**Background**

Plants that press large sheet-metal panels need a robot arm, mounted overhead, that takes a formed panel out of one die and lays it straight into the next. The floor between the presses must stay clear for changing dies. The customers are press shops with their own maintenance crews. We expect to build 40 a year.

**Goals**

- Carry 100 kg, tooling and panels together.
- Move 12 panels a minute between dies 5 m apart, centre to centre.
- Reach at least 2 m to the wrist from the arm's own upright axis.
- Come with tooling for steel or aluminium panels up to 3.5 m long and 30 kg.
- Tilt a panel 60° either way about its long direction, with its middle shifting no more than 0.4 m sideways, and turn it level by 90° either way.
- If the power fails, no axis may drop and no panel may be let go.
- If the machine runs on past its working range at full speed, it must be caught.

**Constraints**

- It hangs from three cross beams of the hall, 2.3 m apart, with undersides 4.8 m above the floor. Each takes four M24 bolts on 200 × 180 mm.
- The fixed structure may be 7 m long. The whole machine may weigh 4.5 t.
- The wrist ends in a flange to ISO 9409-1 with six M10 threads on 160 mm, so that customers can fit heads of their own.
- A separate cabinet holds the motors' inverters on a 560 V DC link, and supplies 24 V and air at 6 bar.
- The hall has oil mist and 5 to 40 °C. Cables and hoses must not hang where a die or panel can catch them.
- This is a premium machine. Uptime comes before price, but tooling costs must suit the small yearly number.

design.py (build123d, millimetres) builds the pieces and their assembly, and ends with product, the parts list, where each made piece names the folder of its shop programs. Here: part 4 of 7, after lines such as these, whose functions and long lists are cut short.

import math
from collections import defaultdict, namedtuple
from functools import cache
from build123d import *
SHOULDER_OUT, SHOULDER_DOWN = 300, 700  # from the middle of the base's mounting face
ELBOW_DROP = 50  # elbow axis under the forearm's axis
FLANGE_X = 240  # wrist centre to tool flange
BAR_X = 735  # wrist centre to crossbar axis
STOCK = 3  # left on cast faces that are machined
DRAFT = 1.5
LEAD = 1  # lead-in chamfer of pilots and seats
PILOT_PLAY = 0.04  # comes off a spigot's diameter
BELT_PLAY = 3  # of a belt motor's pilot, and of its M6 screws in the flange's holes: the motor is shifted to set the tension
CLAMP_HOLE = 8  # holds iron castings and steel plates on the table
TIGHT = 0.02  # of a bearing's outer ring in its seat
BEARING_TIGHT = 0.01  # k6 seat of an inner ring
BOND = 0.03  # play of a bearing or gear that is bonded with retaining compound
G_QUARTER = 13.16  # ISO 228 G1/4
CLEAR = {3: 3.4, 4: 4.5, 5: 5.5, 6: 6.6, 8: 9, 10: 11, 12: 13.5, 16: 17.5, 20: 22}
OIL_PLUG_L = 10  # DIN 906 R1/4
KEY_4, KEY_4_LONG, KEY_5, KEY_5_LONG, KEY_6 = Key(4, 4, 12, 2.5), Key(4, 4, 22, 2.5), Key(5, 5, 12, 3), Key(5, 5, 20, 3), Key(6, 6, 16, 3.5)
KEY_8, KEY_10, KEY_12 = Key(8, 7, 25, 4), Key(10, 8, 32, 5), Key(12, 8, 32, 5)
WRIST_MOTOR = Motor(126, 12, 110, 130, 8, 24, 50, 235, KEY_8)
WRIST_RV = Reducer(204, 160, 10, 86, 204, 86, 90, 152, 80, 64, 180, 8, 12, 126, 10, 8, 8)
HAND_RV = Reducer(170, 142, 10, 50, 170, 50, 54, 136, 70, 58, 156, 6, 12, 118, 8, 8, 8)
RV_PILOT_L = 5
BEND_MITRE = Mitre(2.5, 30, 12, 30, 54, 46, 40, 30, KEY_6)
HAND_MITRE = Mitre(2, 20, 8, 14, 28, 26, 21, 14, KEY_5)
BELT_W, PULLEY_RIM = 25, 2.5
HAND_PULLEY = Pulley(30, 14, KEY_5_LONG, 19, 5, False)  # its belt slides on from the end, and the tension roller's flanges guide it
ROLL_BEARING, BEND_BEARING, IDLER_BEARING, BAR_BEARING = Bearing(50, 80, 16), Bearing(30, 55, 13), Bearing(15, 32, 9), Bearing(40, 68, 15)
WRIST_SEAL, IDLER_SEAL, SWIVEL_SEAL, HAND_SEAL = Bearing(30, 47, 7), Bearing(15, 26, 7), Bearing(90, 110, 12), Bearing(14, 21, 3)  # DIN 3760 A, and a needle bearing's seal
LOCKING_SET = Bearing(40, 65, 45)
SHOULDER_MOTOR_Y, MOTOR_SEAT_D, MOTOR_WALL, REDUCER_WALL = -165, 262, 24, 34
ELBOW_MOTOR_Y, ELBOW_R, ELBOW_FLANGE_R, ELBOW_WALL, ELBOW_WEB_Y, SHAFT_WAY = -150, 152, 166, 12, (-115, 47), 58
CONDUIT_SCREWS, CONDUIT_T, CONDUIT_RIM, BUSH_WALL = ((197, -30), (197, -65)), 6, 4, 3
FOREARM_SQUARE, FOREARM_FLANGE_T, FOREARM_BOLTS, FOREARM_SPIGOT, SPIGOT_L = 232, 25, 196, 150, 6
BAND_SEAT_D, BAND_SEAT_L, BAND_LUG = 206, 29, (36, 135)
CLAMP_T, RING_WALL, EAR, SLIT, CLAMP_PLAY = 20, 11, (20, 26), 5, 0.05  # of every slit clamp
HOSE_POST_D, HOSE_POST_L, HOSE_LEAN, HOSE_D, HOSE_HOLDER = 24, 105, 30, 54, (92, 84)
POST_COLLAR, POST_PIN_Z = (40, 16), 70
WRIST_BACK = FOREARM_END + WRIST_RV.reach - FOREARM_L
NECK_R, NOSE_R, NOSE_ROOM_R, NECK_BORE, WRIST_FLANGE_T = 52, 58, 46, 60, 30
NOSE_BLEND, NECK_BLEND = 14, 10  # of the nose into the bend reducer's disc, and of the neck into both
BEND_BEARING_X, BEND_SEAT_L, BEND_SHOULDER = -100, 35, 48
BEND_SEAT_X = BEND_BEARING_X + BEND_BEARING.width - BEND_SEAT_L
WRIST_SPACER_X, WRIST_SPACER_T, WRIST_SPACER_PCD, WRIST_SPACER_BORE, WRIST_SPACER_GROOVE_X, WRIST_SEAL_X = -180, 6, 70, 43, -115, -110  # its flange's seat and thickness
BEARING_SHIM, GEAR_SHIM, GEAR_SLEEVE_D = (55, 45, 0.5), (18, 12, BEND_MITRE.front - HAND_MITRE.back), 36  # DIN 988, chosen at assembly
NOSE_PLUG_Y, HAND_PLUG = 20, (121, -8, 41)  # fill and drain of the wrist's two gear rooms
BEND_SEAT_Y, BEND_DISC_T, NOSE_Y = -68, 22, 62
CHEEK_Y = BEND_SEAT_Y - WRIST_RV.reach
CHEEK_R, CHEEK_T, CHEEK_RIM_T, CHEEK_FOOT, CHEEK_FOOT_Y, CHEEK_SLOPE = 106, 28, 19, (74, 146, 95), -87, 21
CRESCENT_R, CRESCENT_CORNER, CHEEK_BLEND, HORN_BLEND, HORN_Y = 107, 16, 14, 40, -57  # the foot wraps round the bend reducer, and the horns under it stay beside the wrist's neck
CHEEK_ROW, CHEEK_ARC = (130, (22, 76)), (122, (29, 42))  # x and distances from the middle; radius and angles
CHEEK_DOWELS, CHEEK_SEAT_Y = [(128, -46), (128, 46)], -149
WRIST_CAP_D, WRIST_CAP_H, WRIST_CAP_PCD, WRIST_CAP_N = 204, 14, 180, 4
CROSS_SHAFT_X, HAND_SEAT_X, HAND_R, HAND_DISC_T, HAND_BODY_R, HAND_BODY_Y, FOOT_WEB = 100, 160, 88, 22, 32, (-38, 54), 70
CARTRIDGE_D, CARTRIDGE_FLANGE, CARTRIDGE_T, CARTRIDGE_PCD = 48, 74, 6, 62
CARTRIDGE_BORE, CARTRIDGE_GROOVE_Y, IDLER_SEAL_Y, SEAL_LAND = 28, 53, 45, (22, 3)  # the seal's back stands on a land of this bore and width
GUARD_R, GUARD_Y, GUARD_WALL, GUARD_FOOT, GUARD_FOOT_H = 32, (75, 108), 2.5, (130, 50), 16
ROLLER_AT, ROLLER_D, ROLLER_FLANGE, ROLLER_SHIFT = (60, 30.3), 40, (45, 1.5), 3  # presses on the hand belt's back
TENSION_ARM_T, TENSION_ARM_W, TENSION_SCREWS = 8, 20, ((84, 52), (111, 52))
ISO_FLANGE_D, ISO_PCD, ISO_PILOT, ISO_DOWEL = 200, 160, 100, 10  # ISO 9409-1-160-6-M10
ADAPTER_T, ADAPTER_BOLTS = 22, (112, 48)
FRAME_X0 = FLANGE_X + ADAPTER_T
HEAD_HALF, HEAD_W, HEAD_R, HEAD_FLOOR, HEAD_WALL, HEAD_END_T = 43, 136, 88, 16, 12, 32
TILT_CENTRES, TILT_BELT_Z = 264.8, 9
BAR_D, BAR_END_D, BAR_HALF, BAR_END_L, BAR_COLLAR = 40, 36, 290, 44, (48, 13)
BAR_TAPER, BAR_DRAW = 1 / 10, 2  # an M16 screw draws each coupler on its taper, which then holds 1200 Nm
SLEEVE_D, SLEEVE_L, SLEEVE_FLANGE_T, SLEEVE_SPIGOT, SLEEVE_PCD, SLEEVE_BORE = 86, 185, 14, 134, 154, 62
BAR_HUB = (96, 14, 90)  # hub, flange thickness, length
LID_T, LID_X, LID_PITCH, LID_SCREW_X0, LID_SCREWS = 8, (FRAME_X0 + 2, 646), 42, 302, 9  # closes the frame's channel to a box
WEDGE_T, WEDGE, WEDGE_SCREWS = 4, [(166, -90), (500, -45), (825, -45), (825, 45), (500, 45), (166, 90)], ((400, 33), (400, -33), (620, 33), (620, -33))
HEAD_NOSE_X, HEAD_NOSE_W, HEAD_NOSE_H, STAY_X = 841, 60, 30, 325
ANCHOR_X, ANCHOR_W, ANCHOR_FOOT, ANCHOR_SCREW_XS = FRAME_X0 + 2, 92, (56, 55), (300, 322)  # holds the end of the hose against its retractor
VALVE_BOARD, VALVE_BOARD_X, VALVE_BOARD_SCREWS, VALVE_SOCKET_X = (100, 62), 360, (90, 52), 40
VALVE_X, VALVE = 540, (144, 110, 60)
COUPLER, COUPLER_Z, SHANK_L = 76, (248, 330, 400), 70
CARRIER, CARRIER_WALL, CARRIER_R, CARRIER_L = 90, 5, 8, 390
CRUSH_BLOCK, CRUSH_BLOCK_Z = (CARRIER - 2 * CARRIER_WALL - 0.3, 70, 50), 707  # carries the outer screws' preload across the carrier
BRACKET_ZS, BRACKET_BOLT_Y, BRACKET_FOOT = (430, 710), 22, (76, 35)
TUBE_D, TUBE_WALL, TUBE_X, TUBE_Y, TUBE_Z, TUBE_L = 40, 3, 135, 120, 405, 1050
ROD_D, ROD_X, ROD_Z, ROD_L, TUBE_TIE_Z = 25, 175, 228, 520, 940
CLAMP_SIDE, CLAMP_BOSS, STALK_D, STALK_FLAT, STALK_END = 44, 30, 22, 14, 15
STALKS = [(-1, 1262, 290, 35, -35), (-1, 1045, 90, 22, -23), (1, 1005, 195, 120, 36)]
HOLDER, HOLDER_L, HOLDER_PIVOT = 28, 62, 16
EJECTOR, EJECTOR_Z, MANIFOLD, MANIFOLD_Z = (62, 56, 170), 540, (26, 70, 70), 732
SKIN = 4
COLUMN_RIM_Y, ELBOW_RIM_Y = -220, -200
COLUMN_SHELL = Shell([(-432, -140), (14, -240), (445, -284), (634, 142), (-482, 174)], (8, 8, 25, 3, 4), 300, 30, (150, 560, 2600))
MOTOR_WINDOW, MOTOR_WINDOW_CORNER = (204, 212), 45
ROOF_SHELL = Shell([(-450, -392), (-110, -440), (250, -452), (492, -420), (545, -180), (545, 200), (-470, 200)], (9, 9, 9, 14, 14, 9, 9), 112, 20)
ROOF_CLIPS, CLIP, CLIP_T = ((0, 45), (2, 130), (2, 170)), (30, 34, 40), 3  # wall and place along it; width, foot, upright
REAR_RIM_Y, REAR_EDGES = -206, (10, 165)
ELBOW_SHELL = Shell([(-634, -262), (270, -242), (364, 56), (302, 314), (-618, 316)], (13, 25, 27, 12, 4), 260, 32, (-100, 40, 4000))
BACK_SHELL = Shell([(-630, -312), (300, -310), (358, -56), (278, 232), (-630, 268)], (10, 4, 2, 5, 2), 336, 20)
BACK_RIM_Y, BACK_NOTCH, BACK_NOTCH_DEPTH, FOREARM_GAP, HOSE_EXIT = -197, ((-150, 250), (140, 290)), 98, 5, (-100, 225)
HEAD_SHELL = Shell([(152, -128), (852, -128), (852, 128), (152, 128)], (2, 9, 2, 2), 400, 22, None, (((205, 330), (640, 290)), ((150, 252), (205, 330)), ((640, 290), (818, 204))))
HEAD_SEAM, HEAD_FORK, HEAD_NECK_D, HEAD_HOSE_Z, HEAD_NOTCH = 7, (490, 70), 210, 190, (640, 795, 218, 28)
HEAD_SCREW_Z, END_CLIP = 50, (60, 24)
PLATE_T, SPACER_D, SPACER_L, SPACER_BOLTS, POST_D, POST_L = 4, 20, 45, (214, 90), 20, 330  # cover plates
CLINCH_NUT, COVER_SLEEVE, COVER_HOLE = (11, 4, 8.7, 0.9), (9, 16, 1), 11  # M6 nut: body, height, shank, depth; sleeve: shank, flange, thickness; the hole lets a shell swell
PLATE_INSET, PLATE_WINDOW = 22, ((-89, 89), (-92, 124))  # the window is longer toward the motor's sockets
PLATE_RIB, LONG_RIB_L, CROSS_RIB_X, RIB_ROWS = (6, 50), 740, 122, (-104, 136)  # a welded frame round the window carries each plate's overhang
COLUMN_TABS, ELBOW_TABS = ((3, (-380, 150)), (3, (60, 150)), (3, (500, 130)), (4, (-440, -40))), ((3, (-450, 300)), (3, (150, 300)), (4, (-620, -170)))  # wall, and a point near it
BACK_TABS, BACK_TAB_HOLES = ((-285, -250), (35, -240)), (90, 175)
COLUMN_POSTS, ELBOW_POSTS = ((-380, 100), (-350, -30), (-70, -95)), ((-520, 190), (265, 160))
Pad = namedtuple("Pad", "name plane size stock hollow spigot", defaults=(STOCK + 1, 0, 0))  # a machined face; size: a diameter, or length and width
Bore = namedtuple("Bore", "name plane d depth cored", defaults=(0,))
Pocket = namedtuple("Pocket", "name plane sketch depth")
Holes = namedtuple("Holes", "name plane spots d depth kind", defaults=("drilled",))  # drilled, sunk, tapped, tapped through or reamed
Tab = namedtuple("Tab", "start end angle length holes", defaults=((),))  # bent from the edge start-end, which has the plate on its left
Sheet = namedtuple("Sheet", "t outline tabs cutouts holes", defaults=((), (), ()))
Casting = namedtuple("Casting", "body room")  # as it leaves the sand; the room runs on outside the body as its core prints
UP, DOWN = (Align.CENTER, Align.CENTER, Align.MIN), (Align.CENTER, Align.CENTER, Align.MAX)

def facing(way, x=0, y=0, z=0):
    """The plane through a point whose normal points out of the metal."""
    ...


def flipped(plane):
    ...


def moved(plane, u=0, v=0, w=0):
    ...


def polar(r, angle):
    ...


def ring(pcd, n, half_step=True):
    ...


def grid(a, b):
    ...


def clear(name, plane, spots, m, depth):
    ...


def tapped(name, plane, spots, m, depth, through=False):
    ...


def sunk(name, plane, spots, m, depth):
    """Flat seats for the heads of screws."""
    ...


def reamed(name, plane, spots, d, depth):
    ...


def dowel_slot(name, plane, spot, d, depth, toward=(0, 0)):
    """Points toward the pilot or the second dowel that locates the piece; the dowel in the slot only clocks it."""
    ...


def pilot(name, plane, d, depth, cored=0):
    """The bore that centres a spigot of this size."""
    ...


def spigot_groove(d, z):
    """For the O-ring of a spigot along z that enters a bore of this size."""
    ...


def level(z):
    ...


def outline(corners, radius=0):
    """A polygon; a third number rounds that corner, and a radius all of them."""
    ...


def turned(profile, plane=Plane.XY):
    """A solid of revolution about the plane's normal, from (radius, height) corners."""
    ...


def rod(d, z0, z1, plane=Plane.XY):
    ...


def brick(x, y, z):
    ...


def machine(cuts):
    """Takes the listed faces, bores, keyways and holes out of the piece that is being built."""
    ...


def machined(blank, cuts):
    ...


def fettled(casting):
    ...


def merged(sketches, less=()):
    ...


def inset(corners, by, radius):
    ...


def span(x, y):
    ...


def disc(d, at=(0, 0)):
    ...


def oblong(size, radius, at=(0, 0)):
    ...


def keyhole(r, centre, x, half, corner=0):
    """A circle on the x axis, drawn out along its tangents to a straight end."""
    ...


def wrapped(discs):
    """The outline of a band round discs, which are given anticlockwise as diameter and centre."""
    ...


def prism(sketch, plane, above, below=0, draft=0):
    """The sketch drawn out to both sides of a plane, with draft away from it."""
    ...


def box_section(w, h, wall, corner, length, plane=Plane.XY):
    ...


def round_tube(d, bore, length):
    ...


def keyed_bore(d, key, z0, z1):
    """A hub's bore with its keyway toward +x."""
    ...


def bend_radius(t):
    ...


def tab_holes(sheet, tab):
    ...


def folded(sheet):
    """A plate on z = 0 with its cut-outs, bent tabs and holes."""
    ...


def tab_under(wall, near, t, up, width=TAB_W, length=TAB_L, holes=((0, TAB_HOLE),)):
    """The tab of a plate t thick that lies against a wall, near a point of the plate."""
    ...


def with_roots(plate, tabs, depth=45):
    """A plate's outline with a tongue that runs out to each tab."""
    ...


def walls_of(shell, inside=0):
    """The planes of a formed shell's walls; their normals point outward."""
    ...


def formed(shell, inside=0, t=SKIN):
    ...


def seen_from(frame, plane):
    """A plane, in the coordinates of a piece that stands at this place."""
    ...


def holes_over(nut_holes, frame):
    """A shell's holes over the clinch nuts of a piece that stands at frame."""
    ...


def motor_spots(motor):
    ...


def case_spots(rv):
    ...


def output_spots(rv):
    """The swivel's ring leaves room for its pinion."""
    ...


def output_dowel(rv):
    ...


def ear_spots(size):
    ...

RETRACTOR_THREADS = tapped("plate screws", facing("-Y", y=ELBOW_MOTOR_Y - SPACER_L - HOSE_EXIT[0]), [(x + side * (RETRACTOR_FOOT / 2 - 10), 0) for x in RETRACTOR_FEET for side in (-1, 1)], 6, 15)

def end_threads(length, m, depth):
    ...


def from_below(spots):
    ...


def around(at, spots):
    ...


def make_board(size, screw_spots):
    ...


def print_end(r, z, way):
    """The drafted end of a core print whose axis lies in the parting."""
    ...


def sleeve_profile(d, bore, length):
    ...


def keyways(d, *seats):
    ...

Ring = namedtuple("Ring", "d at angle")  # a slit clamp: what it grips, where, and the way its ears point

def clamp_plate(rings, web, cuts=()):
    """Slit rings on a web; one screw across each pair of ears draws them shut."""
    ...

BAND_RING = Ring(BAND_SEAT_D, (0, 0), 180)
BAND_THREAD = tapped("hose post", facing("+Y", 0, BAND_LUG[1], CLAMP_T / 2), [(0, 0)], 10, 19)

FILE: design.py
def hose_band():
    return clamp_plate([BAND_RING], outline(span((-BAND_LUG[0] / 2, BAND_LUG[0] / 2), (BAND_SEAT_D / 2 - 5, BAND_LUG[1])), 4), [BAND_THREAD])


def make_hose_band():
    return folded(hose_band())


HOSE_POST_STUD = 15
HOSE_POST_PROFILE = [(0, -HOSE_POST_STUD), (4, -HOSE_POST_STUD), (5, 1 - HOSE_POST_STUD), (5, 0), (HOSE_POST_D / 2 - LEAD, 0), (HOSE_POST_D / 2, LEAD), (HOSE_POST_D / 2, HOSE_POST_L - LEAD), (HOSE_POST_D / 2 - LEAD, HOSE_POST_L), (0, HOSE_POST_L)]
HOSE_POST_CUTS = [end_threads(HOSE_POST_L, 10, 20)[0], reamed("tommy bar", facing("+X", HOSE_POST_D / 2, 0, POST_PIN_Z), [(0, 0)], 6, HOSE_POST_D)]


def make_hose_post():
    return machined(turned(HOSE_POST_PROFILE), HOSE_POST_CUTS)


# ================================================================ wrist
def draft_wedge(plane, half):
    """Comes off a flat face that stands across the parting, z = 0, to give it draft both ways."""
    lean = half * math.tan(math.radians(1.1))
    side = Plane(plane.origin, x_dir=plane.z_dir, z_dir=plane.z_dir.cross(Vector(0, 0, 1)))
    return prism(outline([(0, 0), (-lean, -half), (9, -half), (9, half), (-lean, half)]), side, half, half)


def wrist_casting():
    """Neck and nose are round, and both their axes lie in the parting."""
    back, seat, flange = WRIST_BACK - STOCK, BEND_SEAT_Y - STOCK, WRIST_RV.carrier / 2
    step, gears = BEND_SEAT_X - STOCK, -BEND_MITRE.back - 3
    with BuildPart() as body:
        add(turned([(0, back - 3), (flange, back - 3), (flange, WRIST_BACK + WRIST_FLANGE_T, 5), (NECK_R, WRIST_BACK + WRIST_FLANGE_T + 8, 12), (NECK_R, 0), (0, 0)], Plane.YZ))
        add(turned([(0, seat - 3), (WRIST_RV.od / 2, seat - 3), (WRIST_RV.od / 2, BEND_SEAT_Y + BEND_DISC_T - 2, 4), (NOSE_R, BEND_SEAT_Y + BEND_DISC_T + 4, NOSE_BLEND), (NOSE_R, NOSE_Y - 6, 6), (NOSE_R - 12, NOSE_Y + STOCK), (0, NOSE_Y + STOCK + 1.5)], facing("+Y")))
        fillet(body.edges(Select.NEW), NECK_BLEND)
        add([draft_wedge(facing("-X", back - 2), 90), draft_wedge(facing("-Y", y=seat - 2), 105)], mode=Mode.SUBTRACT)
    with BuildPart() as room:
        add(turned([*print_end(NECK_BORE / 2, back - 40, -1), (NECK_BORE / 2, step - 2), (BEND_SHOULDER / 2, step), (BEND_SHOULDER / 2, gears - 2), (NECK_R - 10, gears, 4), (NECK_R - 10, -15), (0, -15)], Plane.YZ))
        add(turned([*print_end(NOSE_ROOM_R, seat - 40, -1), (NOSE_ROOM_R, NOSE_Y - 22, 8), (CARTRIDGE_D / 2 - STOCK, NOSE_Y - 21), *print_end(CARTRIDGE_D / 2 - STOCK, NOSE_Y + 35, 1)], facing("+Y")))
    return Casting(body.part, room.part)


def cartridge_threads(x):
    return tapped("cartridge screws", facing("+Y", x, NOSE_Y), ring(CARTRIDGE_PCD, 4), 5, 11)


WRIST_THREADS = tapped("roll reducer screws", facing("-X", WRIST_BACK), output_spots(WRIST_RV), WRIST_RV.out_m, 24)
WRIST_SPACER_THREADS = tapped("spacer screws", facing("-X", WRIST_SPACER_X), ring(WRIST_SPACER_PCD, 4), 4, 12)
BEND_THREADS = tapped("bend reducer screws", facing("-Y", y=BEND_SEAT_Y), case_spots(WRIST_RV), WRIST_RV.case_m, BEND_DISC_T, True)
OVER_NECK = [(x, z) for x, z in BEND_THREADS.spots if x < 0 and abs(z) < NECK_R]
NOSE_PLUGS = [tapped("oil plugs", facing(way, 0, NOSE_PLUG_Y, z), [(0, 0)], G_QUARTER, NOSE_R - NOSE_ROOM_R + 1, True) for way, z in (("+Z", NOSE_R), ("-Z", -NOSE_R))]
WRIST_HOUSING_CUTS = [
    Pad("roll face", WRIST_THREADS.plane, WRIST_RV.carrier + 6, 2 * STOCK, NECK_BORE - 2),
    Bore("roll pilot", WRIST_THREADS.plane, WRIST_RV.pilot, WRIST_SPACER_X - WRIST_BACK, NECK_BORE - 2),
    Pad("mouth of the seat", facing("-X", BEND_SEAT_X), NECK_BORE - 1, 2 * STOCK, BEND_SHOULDER - 2),
    Bore("bearing seat", facing("-X", BEND_SEAT_X), BEND_BEARING.od, BEND_SEAT_L, BEND_SHOULDER - 2),
    WRIST_THREADS,
    WRIST_SPACER_THREADS,
    dowel_slot("dowel slot", WRIST_THREADS.plane, *output_dowel(WRIST_RV), WRIST_RV.dowel, 14),
    Pad("bend reducer seat", BEND_THREADS.plane, WRIST_RV.od + 6, 2 * STOCK, 2 * NOSE_ROOM_R - 2),
    pilot("bend reducer spigot", BEND_THREADS.plane, WRIST_RV.spigot, WRIST_RV.sink + 1, 2 * NOSE_ROOM_R - 2),
    BEND_THREADS._replace(spots=[spot for spot in BEND_THREADS.spots if spot not in OVER_NECK]),
    BEND_THREADS._replace(spots=OVER_NECK, depth=17, kind="tapped"),
    *NOSE_PLUGS,
    Pad("cartridge face", cartridge_threads(0).plane, 2 * NOSE_R, 2 * STOCK, CARTRIDGE_D - 8),
    Bore("cartridge seat", cartridge_threads(0).plane, CARTRIDGE_D, 24, CARTRIDGE_D - 8),
    cartridge_threads(0),
]


def make_wrist_housing():
    return machined(fettled(wrist_casting()), WRIST_HOUSING_CUTS)


def wrist_spacer_profile():
    """z = 0 is the face of its flange that bears on the housing."""
    nose, seal, r, flange, bore = BEND_BEARING_X - BEARING_SHIM[2] - WRIST_SPACER_X, WRIST_SEAL_X - WRIST_SPACER_X, (BEND_BEARING.od - PILOT_PLAY) / 2, WRIST_RV.pilot / 2 - 0.5, WRIST_SPACER_BORE / 2
    outside = [(flange, -WRIST_SPACER_T), (flange, 0), (r, 0), (r, nose - LEAD / 2), (r - LEAD / 2, nose)]
    return [*outside, (WRIST_SEAL.od / 2 + LEAD / 2, nose), (WRIST_SEAL.od / 2, nose - LEAD), (WRIST_SEAL.od / 2, seal), (bore, seal), (bore, LEAD / 2 - WRIST_SPACER_T), (bore + LEAD / 2, -WRIST_SPACER_T)]


WRIST_SPACER_GROOVE = spigot_groove(BEND_BEARING.od, WRIST_SPACER_GROOVE_X - WRIST_SPACER_X)
WRIST_SPACER_CUTS = [WRIST_SPACER_GROOVE, clear("screws", level(0), WRIST_SPACER_THREADS.spots, 4, WRIST_SPACER_T)]
GEAR_SLEEVE_PROFILE = sleeve_profile(GEAR_SLEEVE_D, BEND_BEARING.bore + 0.1, -BEND_MITRE.back - BEND_BEARING_X - BEND_BEARING.width)


def make_wrist_spacer():
    """Is screwed into the neck and sealed in the bearing's seat. It carries the bend shaft's seal, and keeps the bearing seated through a shim that is chosen for 0.02 to 0.05 of end play."""
    return machined(turned(wrist_spacer_profile()), WRIST_SPACER_CUTS)


def make_gear_sleeve():
    """Stands between the bend shaft's bearing and its mitre gear, and is faced to the gear's mounting distance."""
    return turned(GEAR_SLEEVE_PROFILE)


CHEEK_OUT = CHEEK_Y - CHEEK_T
CHEEK_BOLTS = [spot for side in (-1, 1) for spot in (*((CHEEK_ROW[0], side * z) for z in CHEEK_ROW[1]), *(polar(CHEEK_ARC[0], side * angle) for angle in CHEEK_ARC[1]))]
FOOT_FACE = sum(CHEEK_FOOT[:2]) / 2, (CHEEK_FOOT[1] - CHEEK_FOOT[0] + 8, 2 * CHEEK_R + 8)  # its middle, and what is milled over


def cheek_casting():
    """The foot is a crescent; it is blended into the plate all round, and the reducer's face runs out on that blend without a step."""
    rim, face, top, (x0, x1, half), boss = CHEEK_OUT + CHEEK_RIM_T, CHEEK_Y + STOCK, CHEEK_FOOT_Y + STOCK, CHEEK_FOOT, WRIST_RV.carrier / 2
    parting, plan, lean = facing("-Y", y=rim), keyhole(CHEEK_R + 1, 0, x1, half + 2, CRESCENT_CORNER), (top - rim) * math.tan(math.radians(DRAFT))
    slope = Plane((CHEEK_R, CHEEK_OUT - STOCK, 0), z_dir=(CHEEK_SLOPE, CHEEK_R - x1, 0))
    with BuildPart() as cheek:
        add(prism(plan, parting, CHEEK_RIM_T + STOCK, top - rim, DRAFT))
        split(bisect_by=slope, keep=Keep.BOTTOM)
        add(prism(outline([(-x1, rim), (x0 - lean, rim, HORN_BLEND), (x0, top + 1), (-x1, top + 1)]), Plane.XY, x1, x1), mode=Mode.SUBTRACT)
        add(turned([(0, face), (CRESCENT_R / 2, face), (CRESCENT_R, CHEEK_Y - STOCK, CHEEK_BLEND), (CRESCENT_R + lean, top + 1), (0, top + 1)], facing("+Y")), mode=Mode.SUBTRACT)
        add(turned([(0, rim - 1), (boss + 4, rim - 1), (boss - 1, face), (0, face)], facing("+Y")))
    return Casting(cheek.part, None)


CAP_THREADS = tapped("cap screws", facing("-Y", y=CHEEK_OUT), ring(WRIST_CAP_PCD, WRIST_CAP_N), 4, 13)
CHEEK_CLAMPS = [polar(WRIST_CAP_PCD / 2 + 5, angle) for angle in (90, 160, 200, 270)]  # in the back of the rim, which carries no load
CHEEK_CUTS = [
    Holes("clamp holes", facing("-Y", y=CHEEK_OUT - STOCK), CHEEK_CLAMPS, CLAMP_HOLE, CHEEK_T),
    Pad("reducer face", facing("+Y", y=CHEEK_Y), 2 * (CRESCENT_R - CHEEK_BLEND - STOCK)),
    Bore("reducer pilot", facing("+Y", y=CHEEK_Y), WRIST_RV.pilot, CHEEK_T + STOCK),
    dowel_slot("reducer dowel slot", facing("+Y", y=CHEEK_Y), *output_dowel(WRIST_RV), WRIST_RV.dowel, 14),
    Pad("foot", facing("+Y", FOOT_FACE[0], CHEEK_FOOT_Y), FOOT_FACE[1]),
    reamed("foot dowels", facing("+Y", y=CHEEK_FOOT_Y), CHEEK_DOWELS, 12, 20),
    Pad("outer face", moved(CAP_THREADS.plane, 15), (2 * CHEEK_R + 50, 2 * CHEEK_R + 10)),
    clear("reducer screws", CAP_THREADS.plane, output_spots(WRIST_RV), WRIST_RV.out_m, CHEEK_T),
    clear("foot screws", facing("+Y", y=CHEEK_FOOT_Y), CHEEK_BOLTS, 12, CHEEK_FOOT_Y - CHEEK_SEAT_Y + 1),
    sunk("foot screws", CAP_THREADS.plane, CHEEK_BOLTS, 12, CHEEK_SEAT_Y - CHEEK_OUT),
    CAP_THREADS,
]


def make_cheek():
    return machined(fettled(cheek_casting()), CHEEK_CUTS)


WRIST_CAP_SINK, WRIST_CAP_ROOM = 5, (WRIST_RV.out_pcd / 2 + 12, 11)
WRIST_CAP_PROFILE = [(0, WRIST_CAP_ROOM[1]), WRIST_CAP_ROOM, (WRIST_CAP_ROOM[0], 0), (WRIST_CAP_D / 2, 0), (WRIST_CAP_D / 2, WRIST_CAP_H, 7), (0, WRIST_CAP_H)]
WRIST_CAP_CUTS = [clear("screws", level(WRIST_CAP_H), CAP_THREADS.spots, 4, WRIST_CAP_H), sunk("screws", level(WRIST_CAP_H), CAP_THREADS.spots, 4, WRIST_CAP_SINK), sunk("centre mark", level(WRIST_CAP_H), [(0, 0)], 8, 0.5)]


def make_wrist_cap():
    return machined(turned(WRIST_CAP_PROFILE), WRIST_CAP_CUTS)


def flange_housing_casting():
    x0, x1, half = CHEEK_FOOT
    parting, top, foot = facing("-X", x1), NOSE_Y + STOCK + 1, CHEEK_FOOT_Y - STOCK - 1

    def lobe(plan, y):
        """Reaches from the parting to the cross shaft."""
        return prism(plan, Plane.XZ, 100, 100) & prism(outline(span(y, (-100, 100))), parting, x1, 0, 1)

    root, (screw_x, screw_z) = GUARD_FOOT[1] + 20, TENSION_SCREWS[0]
    shelf = outline([(screw_x - 10, 0), (screw_x - 10, -screw_z - 10, 8), (x1, -root), (x1, 0)])
    with BuildPart() as housing:
        add(turned([(0, HAND_SEAT_X - HAND_DISC_T), (HAND_R - 1, HAND_SEAT_X - HAND_DISC_T, 4), (HAND_R, x1), (HAND_R - 0.5, HAND_SEAT_X + STOCK), (0, HAND_SEAT_X + STOCK)], Plane.YZ))
        add(prism(outline(span((foot, HORN_Y), (-half, half)), 6), parting, x1 - x0, 0, 1.1) - rod(2 * CRESCENT_R, foot, 0, facing("+Y")))
        add(prism(outline(span((HORN_Y - 12, HAND_BODY_Y[0] + 8), (-FOOT_WEB, FOOT_WEB)), 8), parting, x1 - CRESCENT_R - 1, 0, DRAFT))
        add(lobe(keyhole(HAND_BODY_R, CROSS_SHAFT_X, x1, HAND_BODY_R + 12), (HAND_BODY_Y[0], top - 1)))
        add(lobe(merged([keyhole(CARTRIDGE_FLANGE / 2, CROSS_SHAFT_X, x1, root), shelf]), (HAND_BODY_Y[1] - 1, top)))
    return Casting(housing.part, prism(disc(CARTRIDGE_D - 4), facing("+X", x1), 60, x1 - CROSS_SHAFT_X - 8, 1))


FLANGE_THREADS = tapped("reducer screws", facing("+X", HAND_SEAT_X), case_spots(HAND_RV), HAND_RV.case_m, 15)
FOOT_THREADS = tapped("cheek screws", facing("-Y", y=CHEEK_FOOT_Y), CHEEK_BOLTS, 12, 21)
GUARD_THREADS = tapped("guard screws", facing("+Y", GUARD_FOOT[0], NOSE_Y), [(0, -GUARD_FOOT[1]), (0, GUARD_FOOT[1])], 4, 10, True)
TENSION_THREADS = tapped("tension arm screws", facing("+Y", y=NOSE_Y), list(TENSION_SCREWS), 6, 10, True)
HAND_PLUGS = [tapped("oil plugs", facing(way, *HAND_PLUG[:2], side * HAND_PLUG[2]), [(0, 0)], G_QUARTER, 2 * OIL_PLUG_L, True) for way, side in (("+Z", 1), ("-Z", -1))]
FLANGE_HOUSING_CUTS = [
    Pad("reducer seat", FLANGE_THREADS.plane, 2 * HAND_R + 6),
    pilot("reducer spigot", FLANGE_THREADS.plane, HAND_RV.spigot, HAND_RV.sink + 1),
    Bore("room for the gears", FLANGE_THREADS.plane.offset(-HAND_RV.sink - 1), CARTRIDGE_D + 2, HAND_SEAT_X - HAND_RV.sink - CROSS_SHAFT_X - 6),
    FLANGE_THREADS,
    Pad("foot", moved(FOOT_THREADS.plane, FOOT_FACE[0]), FOOT_FACE[1], STOCK + 2),
    FOOT_THREADS,
    reamed("foot dowel", FOOT_THREADS.plane, CHEEK_DOWELS[:1], 12, 20),
    dowel_slot("foot dowel slot", FOOT_THREADS.plane, CHEEK_DOWELS[1], 12, 20, CHEEK_DOWELS[0]),
    Pad("cartridge face", moved(cartridge_threads(CROSS_SHAFT_X).plane, -0.5), (CARTRIDGE_FLANGE + 2, 2 * GUARD_FOOT[1] + 54), STOCK + 2),
    Bore("cartridge seat", cartridge_threads(CROSS_SHAFT_X).plane, CARTRIDGE_D, NOSE_Y - 6),
    cartridge_threads(CROSS_SHAFT_X),
    GUARD_THREADS,
    TENSION_THREADS,
    *HAND_PLUGS,
]


def make_flange_housing():
    return machined(fettled(flange_housing_casting()), FLANGE_HOUSING_CUTS)


def seat_profile(bearing, z0, z1, through):
    """A housing's inside from z1 down to z0, with a bearing's seat at each end."""
    r, c = (bearing.od - TIGHT) / 2, LEAD / 2
    return [(r + c, z1), (r, z1 - c), (r, z1 - bearing.width), (through / 2, z1 - bearing.width), (through / 2, z0 + bearing.width), (r, z0 + bearing.width), (r, z0 + c), (r + c, z0)]


CARTRIDGE_TOP, CARTRIDGE_R = NOSE_Y + CARTRIDGE_T, (CARTRIDGE_D - PILOT_PLAY) / 2
HAND_BELT_Y = CARTRIDGE_TOP + HAND_PULLEY.hub_l + PULLEY_RIM + BELT_W / 2
IDLER_END = HAND_BELT_Y + BELT_W / 2 + PULLEY_RIM
CARTRIDGE_SEATS, LAND_R, LAND_TOP = seat_profile(IDLER_BEARING, HAND_MITRE.back, CARTRIDGE_TOP, CARTRIDGE_BORE), SEAL_LAND[0] / 2, IDLER_SEAL_Y + SEAL_LAND[1]
IDLER_SEAL_SEAT = [(CARTRIDGE_BORE / 2, LAND_TOP), (LAND_R, LAND_TOP), (LAND_R, IDLER_SEAL_Y), (IDLER_SEAL.od / 2, IDLER_SEAL_Y), (IDLER_SEAL.od / 2, CARTRIDGE_SEATS[5][1] + LEAD), (IDLER_SEAL.od / 2 + LEAD / 2, CARTRIDGE_SEATS[5][1])]
CARTRIDGE_PROFILE = [(CARTRIDGE_R - LEAD, HAND_MITRE.back), (CARTRIDGE_R, HAND_MITRE.back + LEAD), (CARTRIDGE_R, NOSE_Y), (CARTRIDGE_FLANGE / 2, NOSE_Y), (CARTRIDGE_FLANGE / 2, CARTRIDGE_TOP), *CARTRIDGE_SEATS[:4], *IDLER_SEAL_SEAT, *CARTRIDGE_SEATS[5:]]
CARTRIDGE_GROOVE = spigot_groove(CARTRIDGE_D, CARTRIDGE_GROOVE_Y)
CARTRIDGE_CUTS = [CARTRIDGE_GROOVE, clear("screws", level(CARTRIDGE_TOP), ring(CARTRIDGE_PCD, 4), 5, CARTRIDGE_T)]


def make_cartridge():
    """A shaft seal between its bearings and an O-ring round it close the gear room."""
    return machined(turned(CARTRIDGE_PROFILE), CARTRIDGE_CUTS)


def shaft_profile(steps, start):
    """From (diameter, where it ends); each end and each step up has a lead-in."""
    points, c = [(0, start)], LEAD / 2
    for k, (d, end) in enumerate(steps):
        before, after = steps[k - 1][0] if k else 0, steps[k + 1][0] if k + 1 < len(steps) else 0
        points += [(max(d / 2 - c, before / 2), start), (d / 2, start + c)] if d > before else [(d / 2, start)]
        points += [(d / 2, end - c), (max(d / 2 - c, after / 2), end)] if d > after else [(d / 2, end)]
        start = end
    return list(dict.fromkeys(points + [(0, start)]))


IDLER_PROFILE = shaft_profile([(HAND_MITRE.bore - BOND, HAND_MITRE.back), (IDLER_BEARING.bore - BOND, CARTRIDGE_TOP), (HAND_PULLEY.bore - BOND, IDLER_END)], HAND_MITRE.front)
IDLER_CUTS = keyways(HAND_MITRE.bore, (KEY_5, (HAND_MITRE.front + HAND_MITRE.back) / 2), (HAND_PULLEY.key, HAND_BELT_Y))


def make_idler_shaft():
    return machined(turned(IDLER_PROFILE), IDLER_CUTS)


ROLLER_THREAD = tapped("roller stud", level(TENSION_ARM_T), [ROLLER_AT], 10, TENSION_ARM_T, True)


def tension_arm():
    """Slides on its two slots to set the hand belt's tension."""
    slots = [slot(CLEAR[6], (x, y - ROLLER_SHIFT), (x, y + ROLLER_SHIFT)) for x, y in TENSION_SCREWS]
    (x0, y), (x1, _) = TENSION_SCREWS
    arm = merged([slot(TENSION_ARM_W, ROLLER_AT, (x0 - 4, y)), oblong((x1 - x0 + TENSION_ARM_W, TENSION_ARM_W + ROLLER_SHIFT), 6, ((x0 + x1) / 2, y))])
    return Sheet(TENSION_ARM_T, arm, cutouts=slots, holes=[ROLLER_THREAD])


def make_tension_arm():
    return folded(tension_arm())


def make_belt_guard():
    """Stands on z = 0, the nose's face; x runs from the bend axis to the cross shaft."""
    low, high = (y - NOSE_Y for y in GUARD_Y)
    feet = around((GUARD_FOOT[0], 0), GUARD_THREADS.spots)
    wheels = [(2 * GUARD_R, (0, 0)), (2 * GUARD_R, (CROSS_SHAFT_X, 0)), (ROLLER_FLANGE[0] + 2 * (ROLLER_SHIFT + GUARD_WALL + 1), ROLLER_AT)]
    with BuildPart() as guard:
        extrude(level(low) * wrapped(wheels), amount=high - low)
        fillet(guard.edges().group_by(Axis.Z)[-1], 4)
        with BuildSketch(level(low)):
            with Locations((GUARD_FOOT[0], 0)):
                SlotCenterToCenter(2 * GUARD_FOOT[1], 14, rotation=90)
        extrude(amount=GUARD_FOOT_H - low)
        with Locations(*feet):
            Cylinder(6, low, align=UP)
        extrude(level(low) * wrapped([(d - 2 * GUARD_WALL, at) for d, at in wheels]), amount=high - low - GUARD_WALL, mode=Mode.SUBTRACT)
        machine([clear("screws", level(GUARD_FOOT_H), feet, 4, GUARD_FOOT_H)])
    return guard.part


def disc_profile(d, t, under, over):
    """A chamfered disc; under and over are a recess in each face: diameter and depth."""
    r = d / 2
    return [(0, under[1]), (under[0] / 2, under[1]), (under[0] / 2, LEAD), (under[0] / 2 + LEAD, 0), (r - LEAD, 0), (r, LEAD), (r, t - LEAD), (r - LEAD, t), (over[0] / 2 + LEAD, t), (over[0] / 2, t - LEAD), (over[0] / 2, t - over[1]), (0, t - over[1])]


TOOL_FLANGE_T, TOOL_FLANGE_SINK = FLANGE_X - HAND_SEAT_X - HAND_RV.reach, 9
ISO_THREADS = tapped("tool screws", level(TOOL_FLANGE_T), ring(ISO_PCD, 6, False), 10, TOOL_FLANGE_T, True)
ISO_DOWEL_SPOT = [(0, ISO_PCD / 2)]
TOOL_FLANGE_PROFILE = disc_profile(ISO_FLANGE_D, TOOL_FLANGE_T, (HAND_RV.pilot, RV_PILOT_L + 1), (ISO_PILOT, 8))
TOOL_FLANGE_CUTS = [
    clear("reducer screws", level(TOOL_FLANGE_T), output_spots(HAND_RV), HAND_RV.out_m, TOOL_FLANGE_T),
    sunk("reducer screws", level(TOOL_FLANGE_T), output_spots(HAND_RV), HAND_RV.out_m, TOOL_FLANGE_SINK),
    ISO_THREADS,
    reamed("tool dowel", level(TOOL_FLANGE_T), ISO_DOWEL_SPOT, ISO_DOWEL, 14),
    dowel_slot("reducer dowel slot", facing("-Z"), *output_dowel(HAND_RV), HAND_RV.dowel, 14),
]


def make_tool_flange():
    return machined(turned(TOOL_FLANGE_PROFILE), TOOL_FLANGE_CUTS)


# ================================================================ head
ADAPTER_SINK, ADAPTER_DOWELS = 11, [(-30, 0), (30, 0)]
ADAPTER_PROFILE = shaft_profile([(ISO_PILOT - PILOT_PLAY, 0), (ISO_FLANGE_D, ADAPTER_T)], -SPIGOT_L)
ADAPTER_CUTS = [
    clear("flange screws", level(ADAPTER_T), ISO_THREADS.spots, 10, ADAPTER_T),
    reamed("frame dowel", level(ADAPTER_T), ADAPTER_DOWELS[:1], 8, 14),
    dowel_slot("frame dowel slot", level(ADAPTER_T), ADAPTER_DOWELS[1], 8, 14, ADAPTER_DOWELS[0]),
    clear("frame screws", facing("-Z"), grid(*ADAPTER_BOLTS), 10, ADAPTER_T),
    sunk("frame screws", facing("-Z"), grid(*ADAPTER_BOLTS), 10, ADAPTER_SINK),
    reamed("flange dowel", facing("-Z"), from_below(ISO_DOWEL_SPOT), ISO_DOWEL, 13),
]


def make_head_adapter():
    return machined(turned(ADAPTER_PROFILE), ADAPTER_CUTS)


def head_outline():
    with BuildSketch() as plan:
        add(outline(span((FRAME_X0, BAR_X), (-HEAD_W / 2, HEAD_W / 2))))
        add(outline(span((BAR_X, HEAD_NOSE_X), (-HEAD_NOSE_W / 2, HEAD_NOSE_W / 2))))
        add(disc(2 * HEAD_R, (BAR_X, 0)))
        fillet([corner for corner in plan.vertices() if FRAME_X0 + 1 < corner.X < HEAD_NOSE_X - 1], 12)
    return plan.sketch


TILT_SEAT, TILT_MOTOR_SEAT, SLEEVE_SEAT = facing("+Z", BAR_X, 0, HEAD_HALF), facing("+Z", BAR_X - TILT_CENTRES, 0, HEAD_HALF), facing("-Z", BAR_X, 0, -HEAD_HALF)
TILT_THREADS = tapped("reducer screws", TILT_SEAT, case_spots(HAND_RV), HAND_RV.case_m, 15)
TILT_MOTOR_THREADS = tapped("motor screws", TILT_MOTOR_SEAT, motor_spots(WRIST_MOTOR), 6, HEAD_FLOOR, True)

SLEEVE_THREADS = tapped("sleeve screws", SLEEVE_SEAT, ring(SLEEVE_PCD, 6, False)[1:3] + ring(SLEEVE_PCD, 6, False)[4:] + [(SLEEVE_PCD / 2, 0)], 8, 20)
LID_AT = facing("-Z", z=-HEAD_HALF)
LID_THREADS = tapped("lid screws", LID_AT, [(LID_SCREW_X0 + k * LID_PITCH, side * (HEAD_W - HEAD_WALL) / 2) for side in (-1, 1) for k in range(LID_SCREWS)] + [(FRAME_X0 + HEAD_END_T / 2, y) for y in (-20, 20)], 6, 14)
VALVE_THREADS = tapped("valve screws", level(LID_T), around((VALVE_X, 0), ear_spots(VALVE)), 6, LID_T, True)
VALVE_BOARD_THREADS = tapped("standoffs", level(LID_T), around((VALVE_BOARD_X, 0), grid(*VALVE_BOARD_SCREWS)), 3, LID_T, True)
ADAPTER_THREADS = tapped("adapter screws", facing("-X", FRAME_X0), grid(*ADAPTER_BOLTS), 10, 22)
WEDGE_THREADS = [tapped("panel screws", facing(way, y=y), list(WEDGE_SCREWS), 6, 16) for way, y in (("-Y", -HEAD_W / 2), ("+Y", HEAD_W / 2))]
STAY_THREADS = tapped("stay screws", facing("+Y", STAY_X, HEAD_W / 2), [(0, -28), (0, 28)], 6, 14)
NOSE_THREADS = tapped("clip screws", facing("+X", HEAD_NOSE_X), [(-18, 0), (18, 0)], 5, 12)
ANCHOR_THREADS = tapped("hose anchor screws", level(HEAD_HALF), [(x, 0) for x in ANCHOR_SCREW_XS], 8, HEAD_FLOOR, True)
HEAD_FRAME_CUTS = [
    Pocket("belt room", facing("-Z", z=-HEAD_HALF), outline(span((FRAME_X0 + HEAD_END_T, BAR_X), (HEAD_WALL - HEAD_W / 2, HEAD_W / 2 - HEAD_WALL)), 12), 2 * HEAD_HALF - HEAD_FLOOR),
    pilot("sleeve spigot", SLEEVE_SEAT, SLEEVE_SPIGOT, 2 * HEAD_HALF - HAND_RV.sink),
    *(Pocket("step for the clip", facing(way, HEAD_NOSE_X + 4, 0, z), oblong((32, HEAD_NOSE_W + 30), 12), HEAD_HALF - HEAD_NOSE_H / 2) for way, z in (("-Z", -HEAD_HALF), ("+Z", HEAD_HALF))),
    SLEEVE_THREADS,
    LID_THREADS,
    pilot("reducer spigot", TILT_SEAT, HAND_RV.spigot, HAND_RV.sink + 1),
    Bore("motor pilot", TILT_MOTOR_SEAT, WRIST_MOTOR.pilot + BELT_PLAY, HEAD_FLOOR + 1),
    TILT_THREADS,
    TILT_MOTOR_THREADS,
    ANCHOR_THREADS,
    ADAPTER_THREADS,
    reamed("adapter dowels", ADAPTER_THREADS.plane, ADAPTER_DOWELS, 8, 14),
    *WEDGE_THREADS,
    STAY_THREADS,
    NOSE_THREADS,
]


def make_head_frame():
    with BuildPart() as frame:
        extrude(head_outline(), amount=HEAD_HALF, both=True)
        machine(HEAD_FRAME_CUTS)
    return frame.part


def head_lid():
    """Carries the valves and their board outside."""
    return Sheet(LID_T, outline(span(LID_X, (-HEAD_W / 2, HEAD_W / 2)), 4), holes=[clear("screws", level(LID_T), LID_THREADS.spots, 6, LID_T), VALVE_THREADS, VALVE_BOARD_THREADS])


def make_head_lid():
    return folded(head_lid())


ANCHOR_AT = facing("+X", ANCHOR_X).location


def hose_anchor():
    """Stands across the head on a foot that is bent forward."""
    half, seat = ANCHOR_W / 2, seen_from(ANCHOR_AT, ANCHOR_THREADS.plane)
    foot = tab_under(flipped(seat), (0, HEAD_HOSE_Z), CONDUIT_T, True, *ANCHOR_FOOT)
    top, waist = HEAD_HOSE_Z + half, HEAD_HOSE_Z - half
    plate = outline([foot.start, foot.end, (half, waist), (half, top, 20), (-half, top, 20), (-half, waist)])
    return Sheet(CONDUIT_T, plate, [foot], [disc(HOSE_D + 2 * BUSH_WALL, (0, HEAD_HOSE_Z))], [clear("screws", seat.offset(CONDUIT_T), ANCHOR_THREADS.spots, 8, CONDUIT_T + 0.5)])


def make_hose_anchor():
    return folded(hose_anchor())


HUB_Z, BAR_SHOULDER, NUT_Z = HEAD_HALF + HAND_RV.reach, BAR_HALF - BAR_END_L, -HEAD_HALF - SLEEVE_L
BAR_THREAD = (-BAR_SHOULDER, NUT_Z + 1, 1.5)  # M40x1.5


def taper_d(z):
    return BAR_END_D - BAR_TAPER * (abs(z) - BAR_SHOULDER)


def bar_profile():
    """A taper at each end; a collar and a nut clamp the inner ring of the one bearing."""
    collar = NUT_Z + BAR_BEARING.width
    middle = shaft_profile([(BAR_D + BEARING_TIGHT, collar), (BAR_COLLAR[0], collar + BAR_COLLAR[1]), (BAR_D - PILOT_PLAY, BAR_SHOULDER)], -BAR_SHOULDER)[1:-1]
    tip, c = taper_d(BAR_HALF) / 2, LEAD / 2
    end = [(BAR_END_D / 2, BAR_SHOULDER), (taper_d(BAR_HALF - c) / 2, BAR_HALF - c), (tip - c, BAR_HALF), (0, BAR_HALF)]
    return [(r, -z) for r, z in end[::-1]] + middle + end


TAPER_KEY_Z = BAR_HALF - BAR_END_L / 2
TAPER_KEY_D, LOCK_Z = taper_d(TAPER_KEY_Z), BAR_HUB[2] - LOCKING_SET.width
BAR_KEYWAYS = [*keyways(BAR_D, (KEY_12, HUB_Z + (RV_PILOT_L + LOCK_Z) / 2)), *keyways(TAPER_KEY_D, *((KEY_10, side * TAPER_KEY_Z) for side in (1, -1)))]
BAR_CUTS = [*BAR_KEYWAYS, *(tapped("coupler screws", plane, [(0, 0)], 16, 34) for plane in (level(BAR_HALF), facing("-Z", z=-BAR_HALF)))]


def make_bar_shaft():
    return machined(turned(bar_profile()), BAR_CUTS)


BAR_HUB_PROFILE = [(BAR_D / 2 + LEAD, RV_PILOT_L + 1), *disc_profile(HAND_RV.carrier, BAR_HUB[1], (HAND_RV.pilot, RV_PILOT_L + 1), (0, 0))[1:8], (BAR_HUB[0] / 2, BAR_HUB[1], 2), *sleeve_profile(BAR_HUB[0], LOCKING_SET.od, BAR_HUB[2])[3:7], (LOCKING_SET.od / 2, LOCK_Z), (BAR_D / 2, LOCK_Z), (BAR_D / 2, RV_PILOT_L + 1 + LEAD)]
BAR_HUB_CUTS = [clear("reducer screws", level(BAR_HUB[1]), output_spots(HAND_RV), HAND_RV.out_m, BAR_HUB[1]), dowel_slot("dowel slot", facing("-Z"), *from_below(output_dowel(HAND_RV)), HAND_RV.dowel, BAR_HUB[1] + 1)]


def make_bar_hub():
    """Its key clocks the bar, and the locking set in its mouth carries the torque."""
    with BuildPart() as hub:
        add(turned(BAR_HUB_PROFILE))
        add(keyed_bore(BAR_D, KEY_12, 0, LOCK_Z)[1], mode=Mode.SUBTRACT)
        machine(BAR_HUB_CUTS)
    return hub.part


SLEEVE_R = (SLEEVE_SPIGOT - PILOT_PLAY) / 2
SLEEVE_PROFILE = [(SLEEVE_R - LEAD, -SPIGOT_L), (SLEEVE_R, LEAD - SPIGOT_L), (SLEEVE_R, 0), (HEAD_R, 0), (HEAD_R, SLEEVE_FLANGE_T), (SLEEVE_D / 2, SLEEVE_FLANGE_T, 8), (SLEEVE_D / 2, SLEEVE_L), *seat_profile(BAR_BEARING, 0, SLEEVE_L, SLEEVE_BORE)[:4], (SLEEVE_BORE / 2, LEAD - SPIGOT_L), (SLEEVE_BORE / 2 + LEAD, -SPIGOT_L)]
SLEEVE_CUTS = [clear("frame screws", level(SLEEVE_FLANGE_T), SLEEVE_THREADS.spots, 8, SLEEVE_FLANGE_T)]


def make_bar_sleeve():
    return machined(turned(SLEEVE_PROFILE), SLEEVE_CUTS)


def make_valve_board():
    return make_board(VALVE_BOARD, grid(*VALVE_BOARD_SCREWS))


# ================================================================ tooling
CARRIER_BOLTS = [(side * BRACKET_BOLT_Y, 0) for side in (-1, 1)]
MANIFOLD_BOLT_Z, GALLERY_Z = 12, 36
CARRIER_ROWS = [z + CLAMP_T / 2 for z in BRACKET_ZS] + [MANIFOLD_Z + MANIFOLD_BOLT_Z]
CARRIER_CUTS = [clear("bracket screws", facing("+X", CARRIER / 2), [(y, z - COUPLER_Z[2]) for y, _ in CARRIER_BOLTS for z in CARRIER_ROWS], 8, CARRIER)]


def make_carrier():
    return machined(box_section(CARRIER, CARRIER, CARRIER_WALL, CARRIER_R, CARRIER_L), CARRIER_CUTS)


CRUSH_BLOCK_CUTS = [clear("bracket screws", facing("+X", CRUSH_BLOCK[0] / 2), [(y, z - CRUSH_BLOCK_Z) for y, _ in CARRIER_BOLTS for z in CARRIER_ROWS[1:]], 8, CRUSH_BLOCK[0])]


def make_crush_block():
    with BuildPart() as block:
        Box(*CRUSH_BLOCK, align=UP)
        machine(CRUSH_BLOCK_CUTS)
    return block.part


TUBE_RINGS = [Ring(TUBE_D, (TUBE_X, side * TUBE_Y), side * 90) for side in (-1, 1)]
BRACKET_RINGS = [*TUBE_RINGS, Ring(ROD_D, (ROD_X, 0), 0)]
BRACKET_THREADS = tapped("carrier screws", facing("-X", CARRIER / 2, 0, CLAMP_T / 2), CARRIER_BOLTS, 8, 23)
STALK_RING = Ring(TUBE_D, (0, 0), 180)
STALK_THREAD = tapped("stalk screw", facing("+Y", 0, CLAMP_SIDE, CLAMP_T / 2), [(0, 0)], 10, 19)


def tube_bracket():
    x, half = CARRIER / 2, BRACKET_FOOT[0] / 2
    side = [(x, half), (x + BRACKET_FOOT[1], half), (TUBE_X - 22, TUBE_Y - 8), (TUBE_X + 18, TUBE_Y - 8), (ROD_X - 8, 0)]
    return clamp_plate(BRACKET_RINGS, outline([(x, -y) for x, y in side] + side[-2::-1]), [BRACKET_THREADS])


def tube_tie():
    return clamp_plate(TUBE_RINGS, oblong((CLAMP_BOSS, 2 * TUBE_Y), 0, (TUBE_X, 0)))


def stalk_clamp():
    return clamp_plate([STALK_RING], outline(span((-CLAMP_BOSS / 2, CLAMP_BOSS / 2), (0, CLAMP_SIDE)), 3), [STALK_THREAD])


def make_tube_bracket():
    return folded(tube_bracket())


def make_tube_tie():
    return folded(tube_tie())


def make_stalk_clamp():
    return folded(stalk_clamp())


def make_tooling_tube():
    return round_tube(TUBE_D, TUBE_D - 2 * TUBE_WALL, TUBE_L)


def make_guard_rod():
    return round_tube(ROD_D, 0, ROD_L)


def stalk_cuts(length):
    flats = [Pad("flats", facing(way, 0, side * STALK_FLAT / 2, z), (2 * STALK_D + 6, 54), (STALK_D - STALK_FLAT) / 2 + 0.5) for way, side in (("+Y", 1), ("-Y", -1)) for z in (0, length)]
    return [*flats, clear("pivots", facing("-Y", y=-STALK_FLAT / 2), [(0, 0), (0, length)], 10, STALK_FLAT)]


def make_stalk(length):
    """Along z from one pivot to the other."""
    return machined(rod(STALK_D, -STALK_END, length + STALK_END), stalk_cuts(length))


def make_long_stalk():
    return make_stalk(STALKS[0][2])


def make_short_stalk():
    return make_stalk(STALKS[1][2])


def make_middle_stalk():
    return make_stalk(STALKS[2][2])


def port(name, plane, spots):
    return tapped(name, plane, spots, G_QUARTER, 11)


PIVOT_THREAD = tapped("stalk screw", facing("-Y"), [(0, 0)], 10, 19)
CUP_PORT, HOLDER_PORT = port("cup", facing("+X", HOLDER_L - HOLDER_PIVOT, HOLDER / 2), [(0, 0)]), port("air fitting", facing("+Y", 19, HOLDER), [(0, 0)])
HOLDER_CUTS = [PIVOT_THREAD, Holes("air way", CUP_PORT.plane, [(0, 0)], 6, 28), CUP_PORT, HOLDER_PORT]


def make_cup_holder():
    """The pivot is the y axis, and the cup looks toward +x."""
    with BuildPart() as holder:
        with Locations((-HOLDER_PIVOT, 0)):
            Box(HOLDER_L, HOLDER, HOLDER, align=(Align.MIN, Align.MIN, Align.CENTER))
        machine(HOLDER_CUTS)
    return holder.part


MANIFOLD_THREADS = tapped("carrier screws", facing("-X", z=MANIFOLD_BOLT_Z), CARRIER_BOLTS, 8, MANIFOLD[0], True)
INLET = port("inlet", facing("-Y", MANIFOLD[0] / 2, -MANIFOLD[1] / 2, GALLERY_Z), [(0, 0)])
OUTLETS = port("outlets", facing("+Z", MANIFOLD[0] / 2, 0, MANIFOLD[2]), [(0, k * BRACKET_BOLT_Y) for k in (-1, 0, 1)])
MANIFOLD_CUTS = [MANIFOLD_THREADS, Holes("gallery", INLET.plane, [(0, 0)], 8, MANIFOLD[1] - 8), Holes("air ways", OUTLETS.plane, OUTLETS.spots, 6, MANIFOLD[2] - GALLERY_Z), INLET, OUTLETS]


def make_manifold():
    with BuildPart() as manifold:
        Box(*MANIFOLD, align=(Align.MIN, Align.CENTER, Align.MIN))
        machine(MANIFOLD_CUTS)
    return manifold.part


# ================================================================ covers
COLUMN_PLATE_AT, ELBOW_PLATE_AT = (facing("-Y", y=y - SPACER_L).location for y in (SHOULDER_MOTOR_Y, ELBOW_MOTOR_Y))
COLUMN_SHELL_AT, ELBOW_SHELL_AT = (facing("-Y", y=y).location for y in (COLUMN_RIM_Y, ELBOW_RIM_Y))
REAR_SHELL_AT, BACK_SHELL_AT = (facing("+Y", y=y).location for y in (REAR_RIM_Y, BACK_RIM_Y))
STAY_AT, END_CLIP_AT = Plane((0, HEAD_W / 2 + PLATE_T, 0), x_dir=(1, 0, 0), z_dir=(0, -1, 0)).location, NOSE_THREADS.plane.location
HEAD_SHELLS_AT = [Location(), Rot(180, 0, 0)]


def inner_wall(shell, number, shell_at, plate_at):
    """A wall's inner face, in the coordinates of the plate that carries the shell."""
    return seen_from(plate_at, Plane(shell_at * walls_of(shell, SKIN)[number].location))


def bulkhead(plan, motor, sockets, posts, tabs, more=()):
    """Stands on spacers round a main motor, whose sockets look up (1) or down (-1), and carries the shells on its tabs and posts."""
    screws = clear("screws", level(PLATE_T), [*around(motor, grid(*SPACER_BOLTS)), *posts, *more], 6, PLATE_T)
    sheet = Sheet(PLATE_T, with_roots(plan, tabs), tabs, [outline(around(motor, span(PLATE_WINDOW[0], sorted(sockets * y for y in PLATE_WINDOW[1]))), 12)])
    return sheet._replace(holes=[*(tab_holes(sheet, tab) for tab in tabs), screws])


@cache
def column_plate():
    tabs = [tab_under(inner_wall(COLUMN_SHELL, wall, COLUMN_SHELL_AT, COLUMN_PLATE_AT), near, PLATE_T, True) for wall, near in COLUMN_TABS]
    return bulkhead(inset(COLUMN_SHELL.rim, PLATE_INSET, 20), (SHOULDER_OUT, 0), -1, COLUMN_POSTS, tabs)


@cache
def elbow_plate():
    tabs = [tab_under(inner_wall(ELBOW_SHELL, wall, ELBOW_SHELL_AT, ELBOW_PLATE_AT), near, PLATE_T, True) for wall, near in ELBOW_TABS]
    floor = inner_wall(BACK_SHELL, 3, BACK_SHELL_AT, ELBOW_PLATE_AT)
    tabs += [tab_under(floor, near, PLATE_T, False, length=BACK_TAB_HOLES[1] + 15, holes=[(0, y) for y in BACK_TAB_HOLES]) for near in BACK_TABS]
    plan = inset(ELBOW_SHELL.rim, PLATE_INSET, 20) & inset(from_below(BACK_SHELL.rim)[::-1], PLATE_INSET, 20)
    return bulkhead(plan, (0, -ELBOW_DROP), 1, ELBOW_POSTS, tabs, around((0, HOSE_EXIT[1]), RETRACTOR_THREADS.spots))


@cache
def head_stay():
    """Crosses the head frame and reaches the top of each shell."""
    tabs = [tab_under(inner_wall(HEAD_SHELL, 4, at, STAY_AT), (STAY_X, side * 300), PLATE_T, True, length=130, holes=((0, 22), (0, 110))) for at, side in zip(HEAD_SHELLS_AT, (1, -1))]
    screws = clear("screws", level(PLATE_T), around((STAY_X, 0), STAY_THREADS.spots), 6, PLATE_T)
    sheet = Sheet(PLATE_T, outline([tabs[0].start, tabs[0].end, tabs[1].start, tabs[1].end]), tabs)
    return sheet._replace(holes=[*(tab_holes(sheet, tab) for tab in tabs), screws])


@cache
def end_clip():
    """Sits on the frame's nose, with a wing bent to the end wall of each shell."""
    half, lean = END_CLIP[0] / 2, math.radians(HEAD_SHELL.drafts[1])
    wall, r = inner_wall(HEAD_SHELL, 1, HEAD_SHELLS_AT[0], END_CLIP_AT), bend_radius(PLATE_T)
    root = ((wall.origin - Vector(0, 0, -r)).dot(wall.z_dir) - r - PLATE_T) / math.sin(lean)
    tabs = [Tab((side * half, side * root), (-side * half, side * root), -HEAD_SHELL.drafts[1], HEAD_SCREW_Z - root + 14, [(0, HEAD_SCREW_Z - root)]) for side in (1, -1)]
    sheet = Sheet(PLATE_T, outline(span((-half, half), (-root, root))), tabs)
    return sheet._replace(holes=[*(tab_holes(sheet, tab) for tab in tabs), clear("screws", level(PLATE_T), NOSE_THREADS.spots, 5, PLATE_T)])


def wedge_panel():
    """Shows dark in the seam between the head's shells."""
    return Sheet(WEDGE_T, outline(WEDGE, 8), holes=[clear("screws", level(WEDGE_T), list(WEDGE_SCREWS), 6, WEDGE_T)])


@cache
def roof_clip():
    """Its foot is glued on the column shell; the roof's wall rises from the x axis."""
    lean = math.radians(ROOF_SHELL.drafts[0])
    tab = tab_under(Plane((0, 0, 0), z_dir=(0, -math.cos(lean), math.sin(lean))), (0, 0), CLIP_T, True, CLIP[0], CLIP[2], ((0, CLIP[2] - 12),))
    sheet = Sheet(CLIP_T, outline(span((-CLIP[0] / 2, CLIP[0] / 2), (tab.start[1], CLIP[1]))), [tab])
    return sheet._replace(holes=[tab_holes(sheet, tab)])


def make_column_plate():
    return folded(column_plate())


def make_elbow_plate():
    return folded(elbow_plate())


def make_long_rib(length=LONG_RIB_L):
    with BuildPart() as rib:
        Box(length, *PLATE_RIB, align=(Align.MIN, Align.CENTER, Align.MIN))
    return rib.part


def make_cross_rib():
    return make_long_rib(RIB_ROWS[1] - RIB_ROWS[0] - PLATE_RIB[0])


def make_head_stay():
    return folded(head_stay())


def make_end_clip():
    return folded(end_clip())


def make_wedge_panel():
    return folded(wedge_panel())


def make_roof_clip():
    return folded(roof_clip())


SPACER_CUTS = [clear("screw", level(SPACER_L), [(0, 0)], 6, SPACER_L)]
POST_CUTS = end_threads(POST_L, 6, 15)


def make_spacer():
    return machined(round_tube(SPACER_D, 0, SPACER_L), SPACER_CUTS)


def make_post():
    return machined(round_tube(POST_D, 0, POST_L), POST_CUTS)


def screw_holes(nut_holes, plate_at, shell_at):
    return [holes_over(holes, shell_at.inverse() * plate_at) for holes in nut_holes]


def post_holes(shell, posts):
    return Holes("sleeves", level(shell.height), from_below(posts), COVER_HOLE, SKIN + 0.5)


def make_shell(shell, cuts=(), x=(-900, 1100), y=(-700, 700), z=0, inside=0, t=SKIN):
    """A formed skin, sawn to straight edges at these limits, then routed and drilled."""
    with BuildPart() as skin:
        add(formed(shell, inside, t))
        add(brick(x, y, (z, shell.height + 10)), mode=Mode.INTERSECT)
        machine(cuts)
    return skin.part


def column_shell_cuts():
    with BuildSketch() as window:
        with Locations((SHOULDER_OUT, 0)):
            Rectangle(*MOTOR_WINDOW)
        chamfer(window.vertices(), MOTOR_WINDOW_CORNER)
        fillet(window.vertices(), 30)
    return [Pocket("window for the motor", level(265), window.sketch, 75), *screw_holes(column_plate().holes[: len(COLUMN_TABS)], COLUMN_PLATE_AT, COLUMN_SHELL_AT)]


def make_column_shell():
    return make_shell(COLUMN_SHELL, column_shell_cuts())


def roof_at():
    """The roof stands on the column shell's top wall."""
    wall = Plane(COLUMN_SHELL_AT * walls_of(COLUMN_SHELL)[3].location)
    return Plane((0, 0, wall.origin.dot(wall.z_dir) / wall.z_dir.Z), x_dir=-wall.x_dir, z_dir=wall.z_dir).location


def roof_clip_places():
    walls = walls_of(ROOF_SHELL)
    inward = SKIN / math.cos(math.radians(ROOF_SHELL.drafts[0]))
    return [Plane(walls[k].origin, x_dir=walls[k].x_dir, z_dir=(0, 0, 1)).location * Pos(along, inward) for k, along in ROOF_CLIPS]
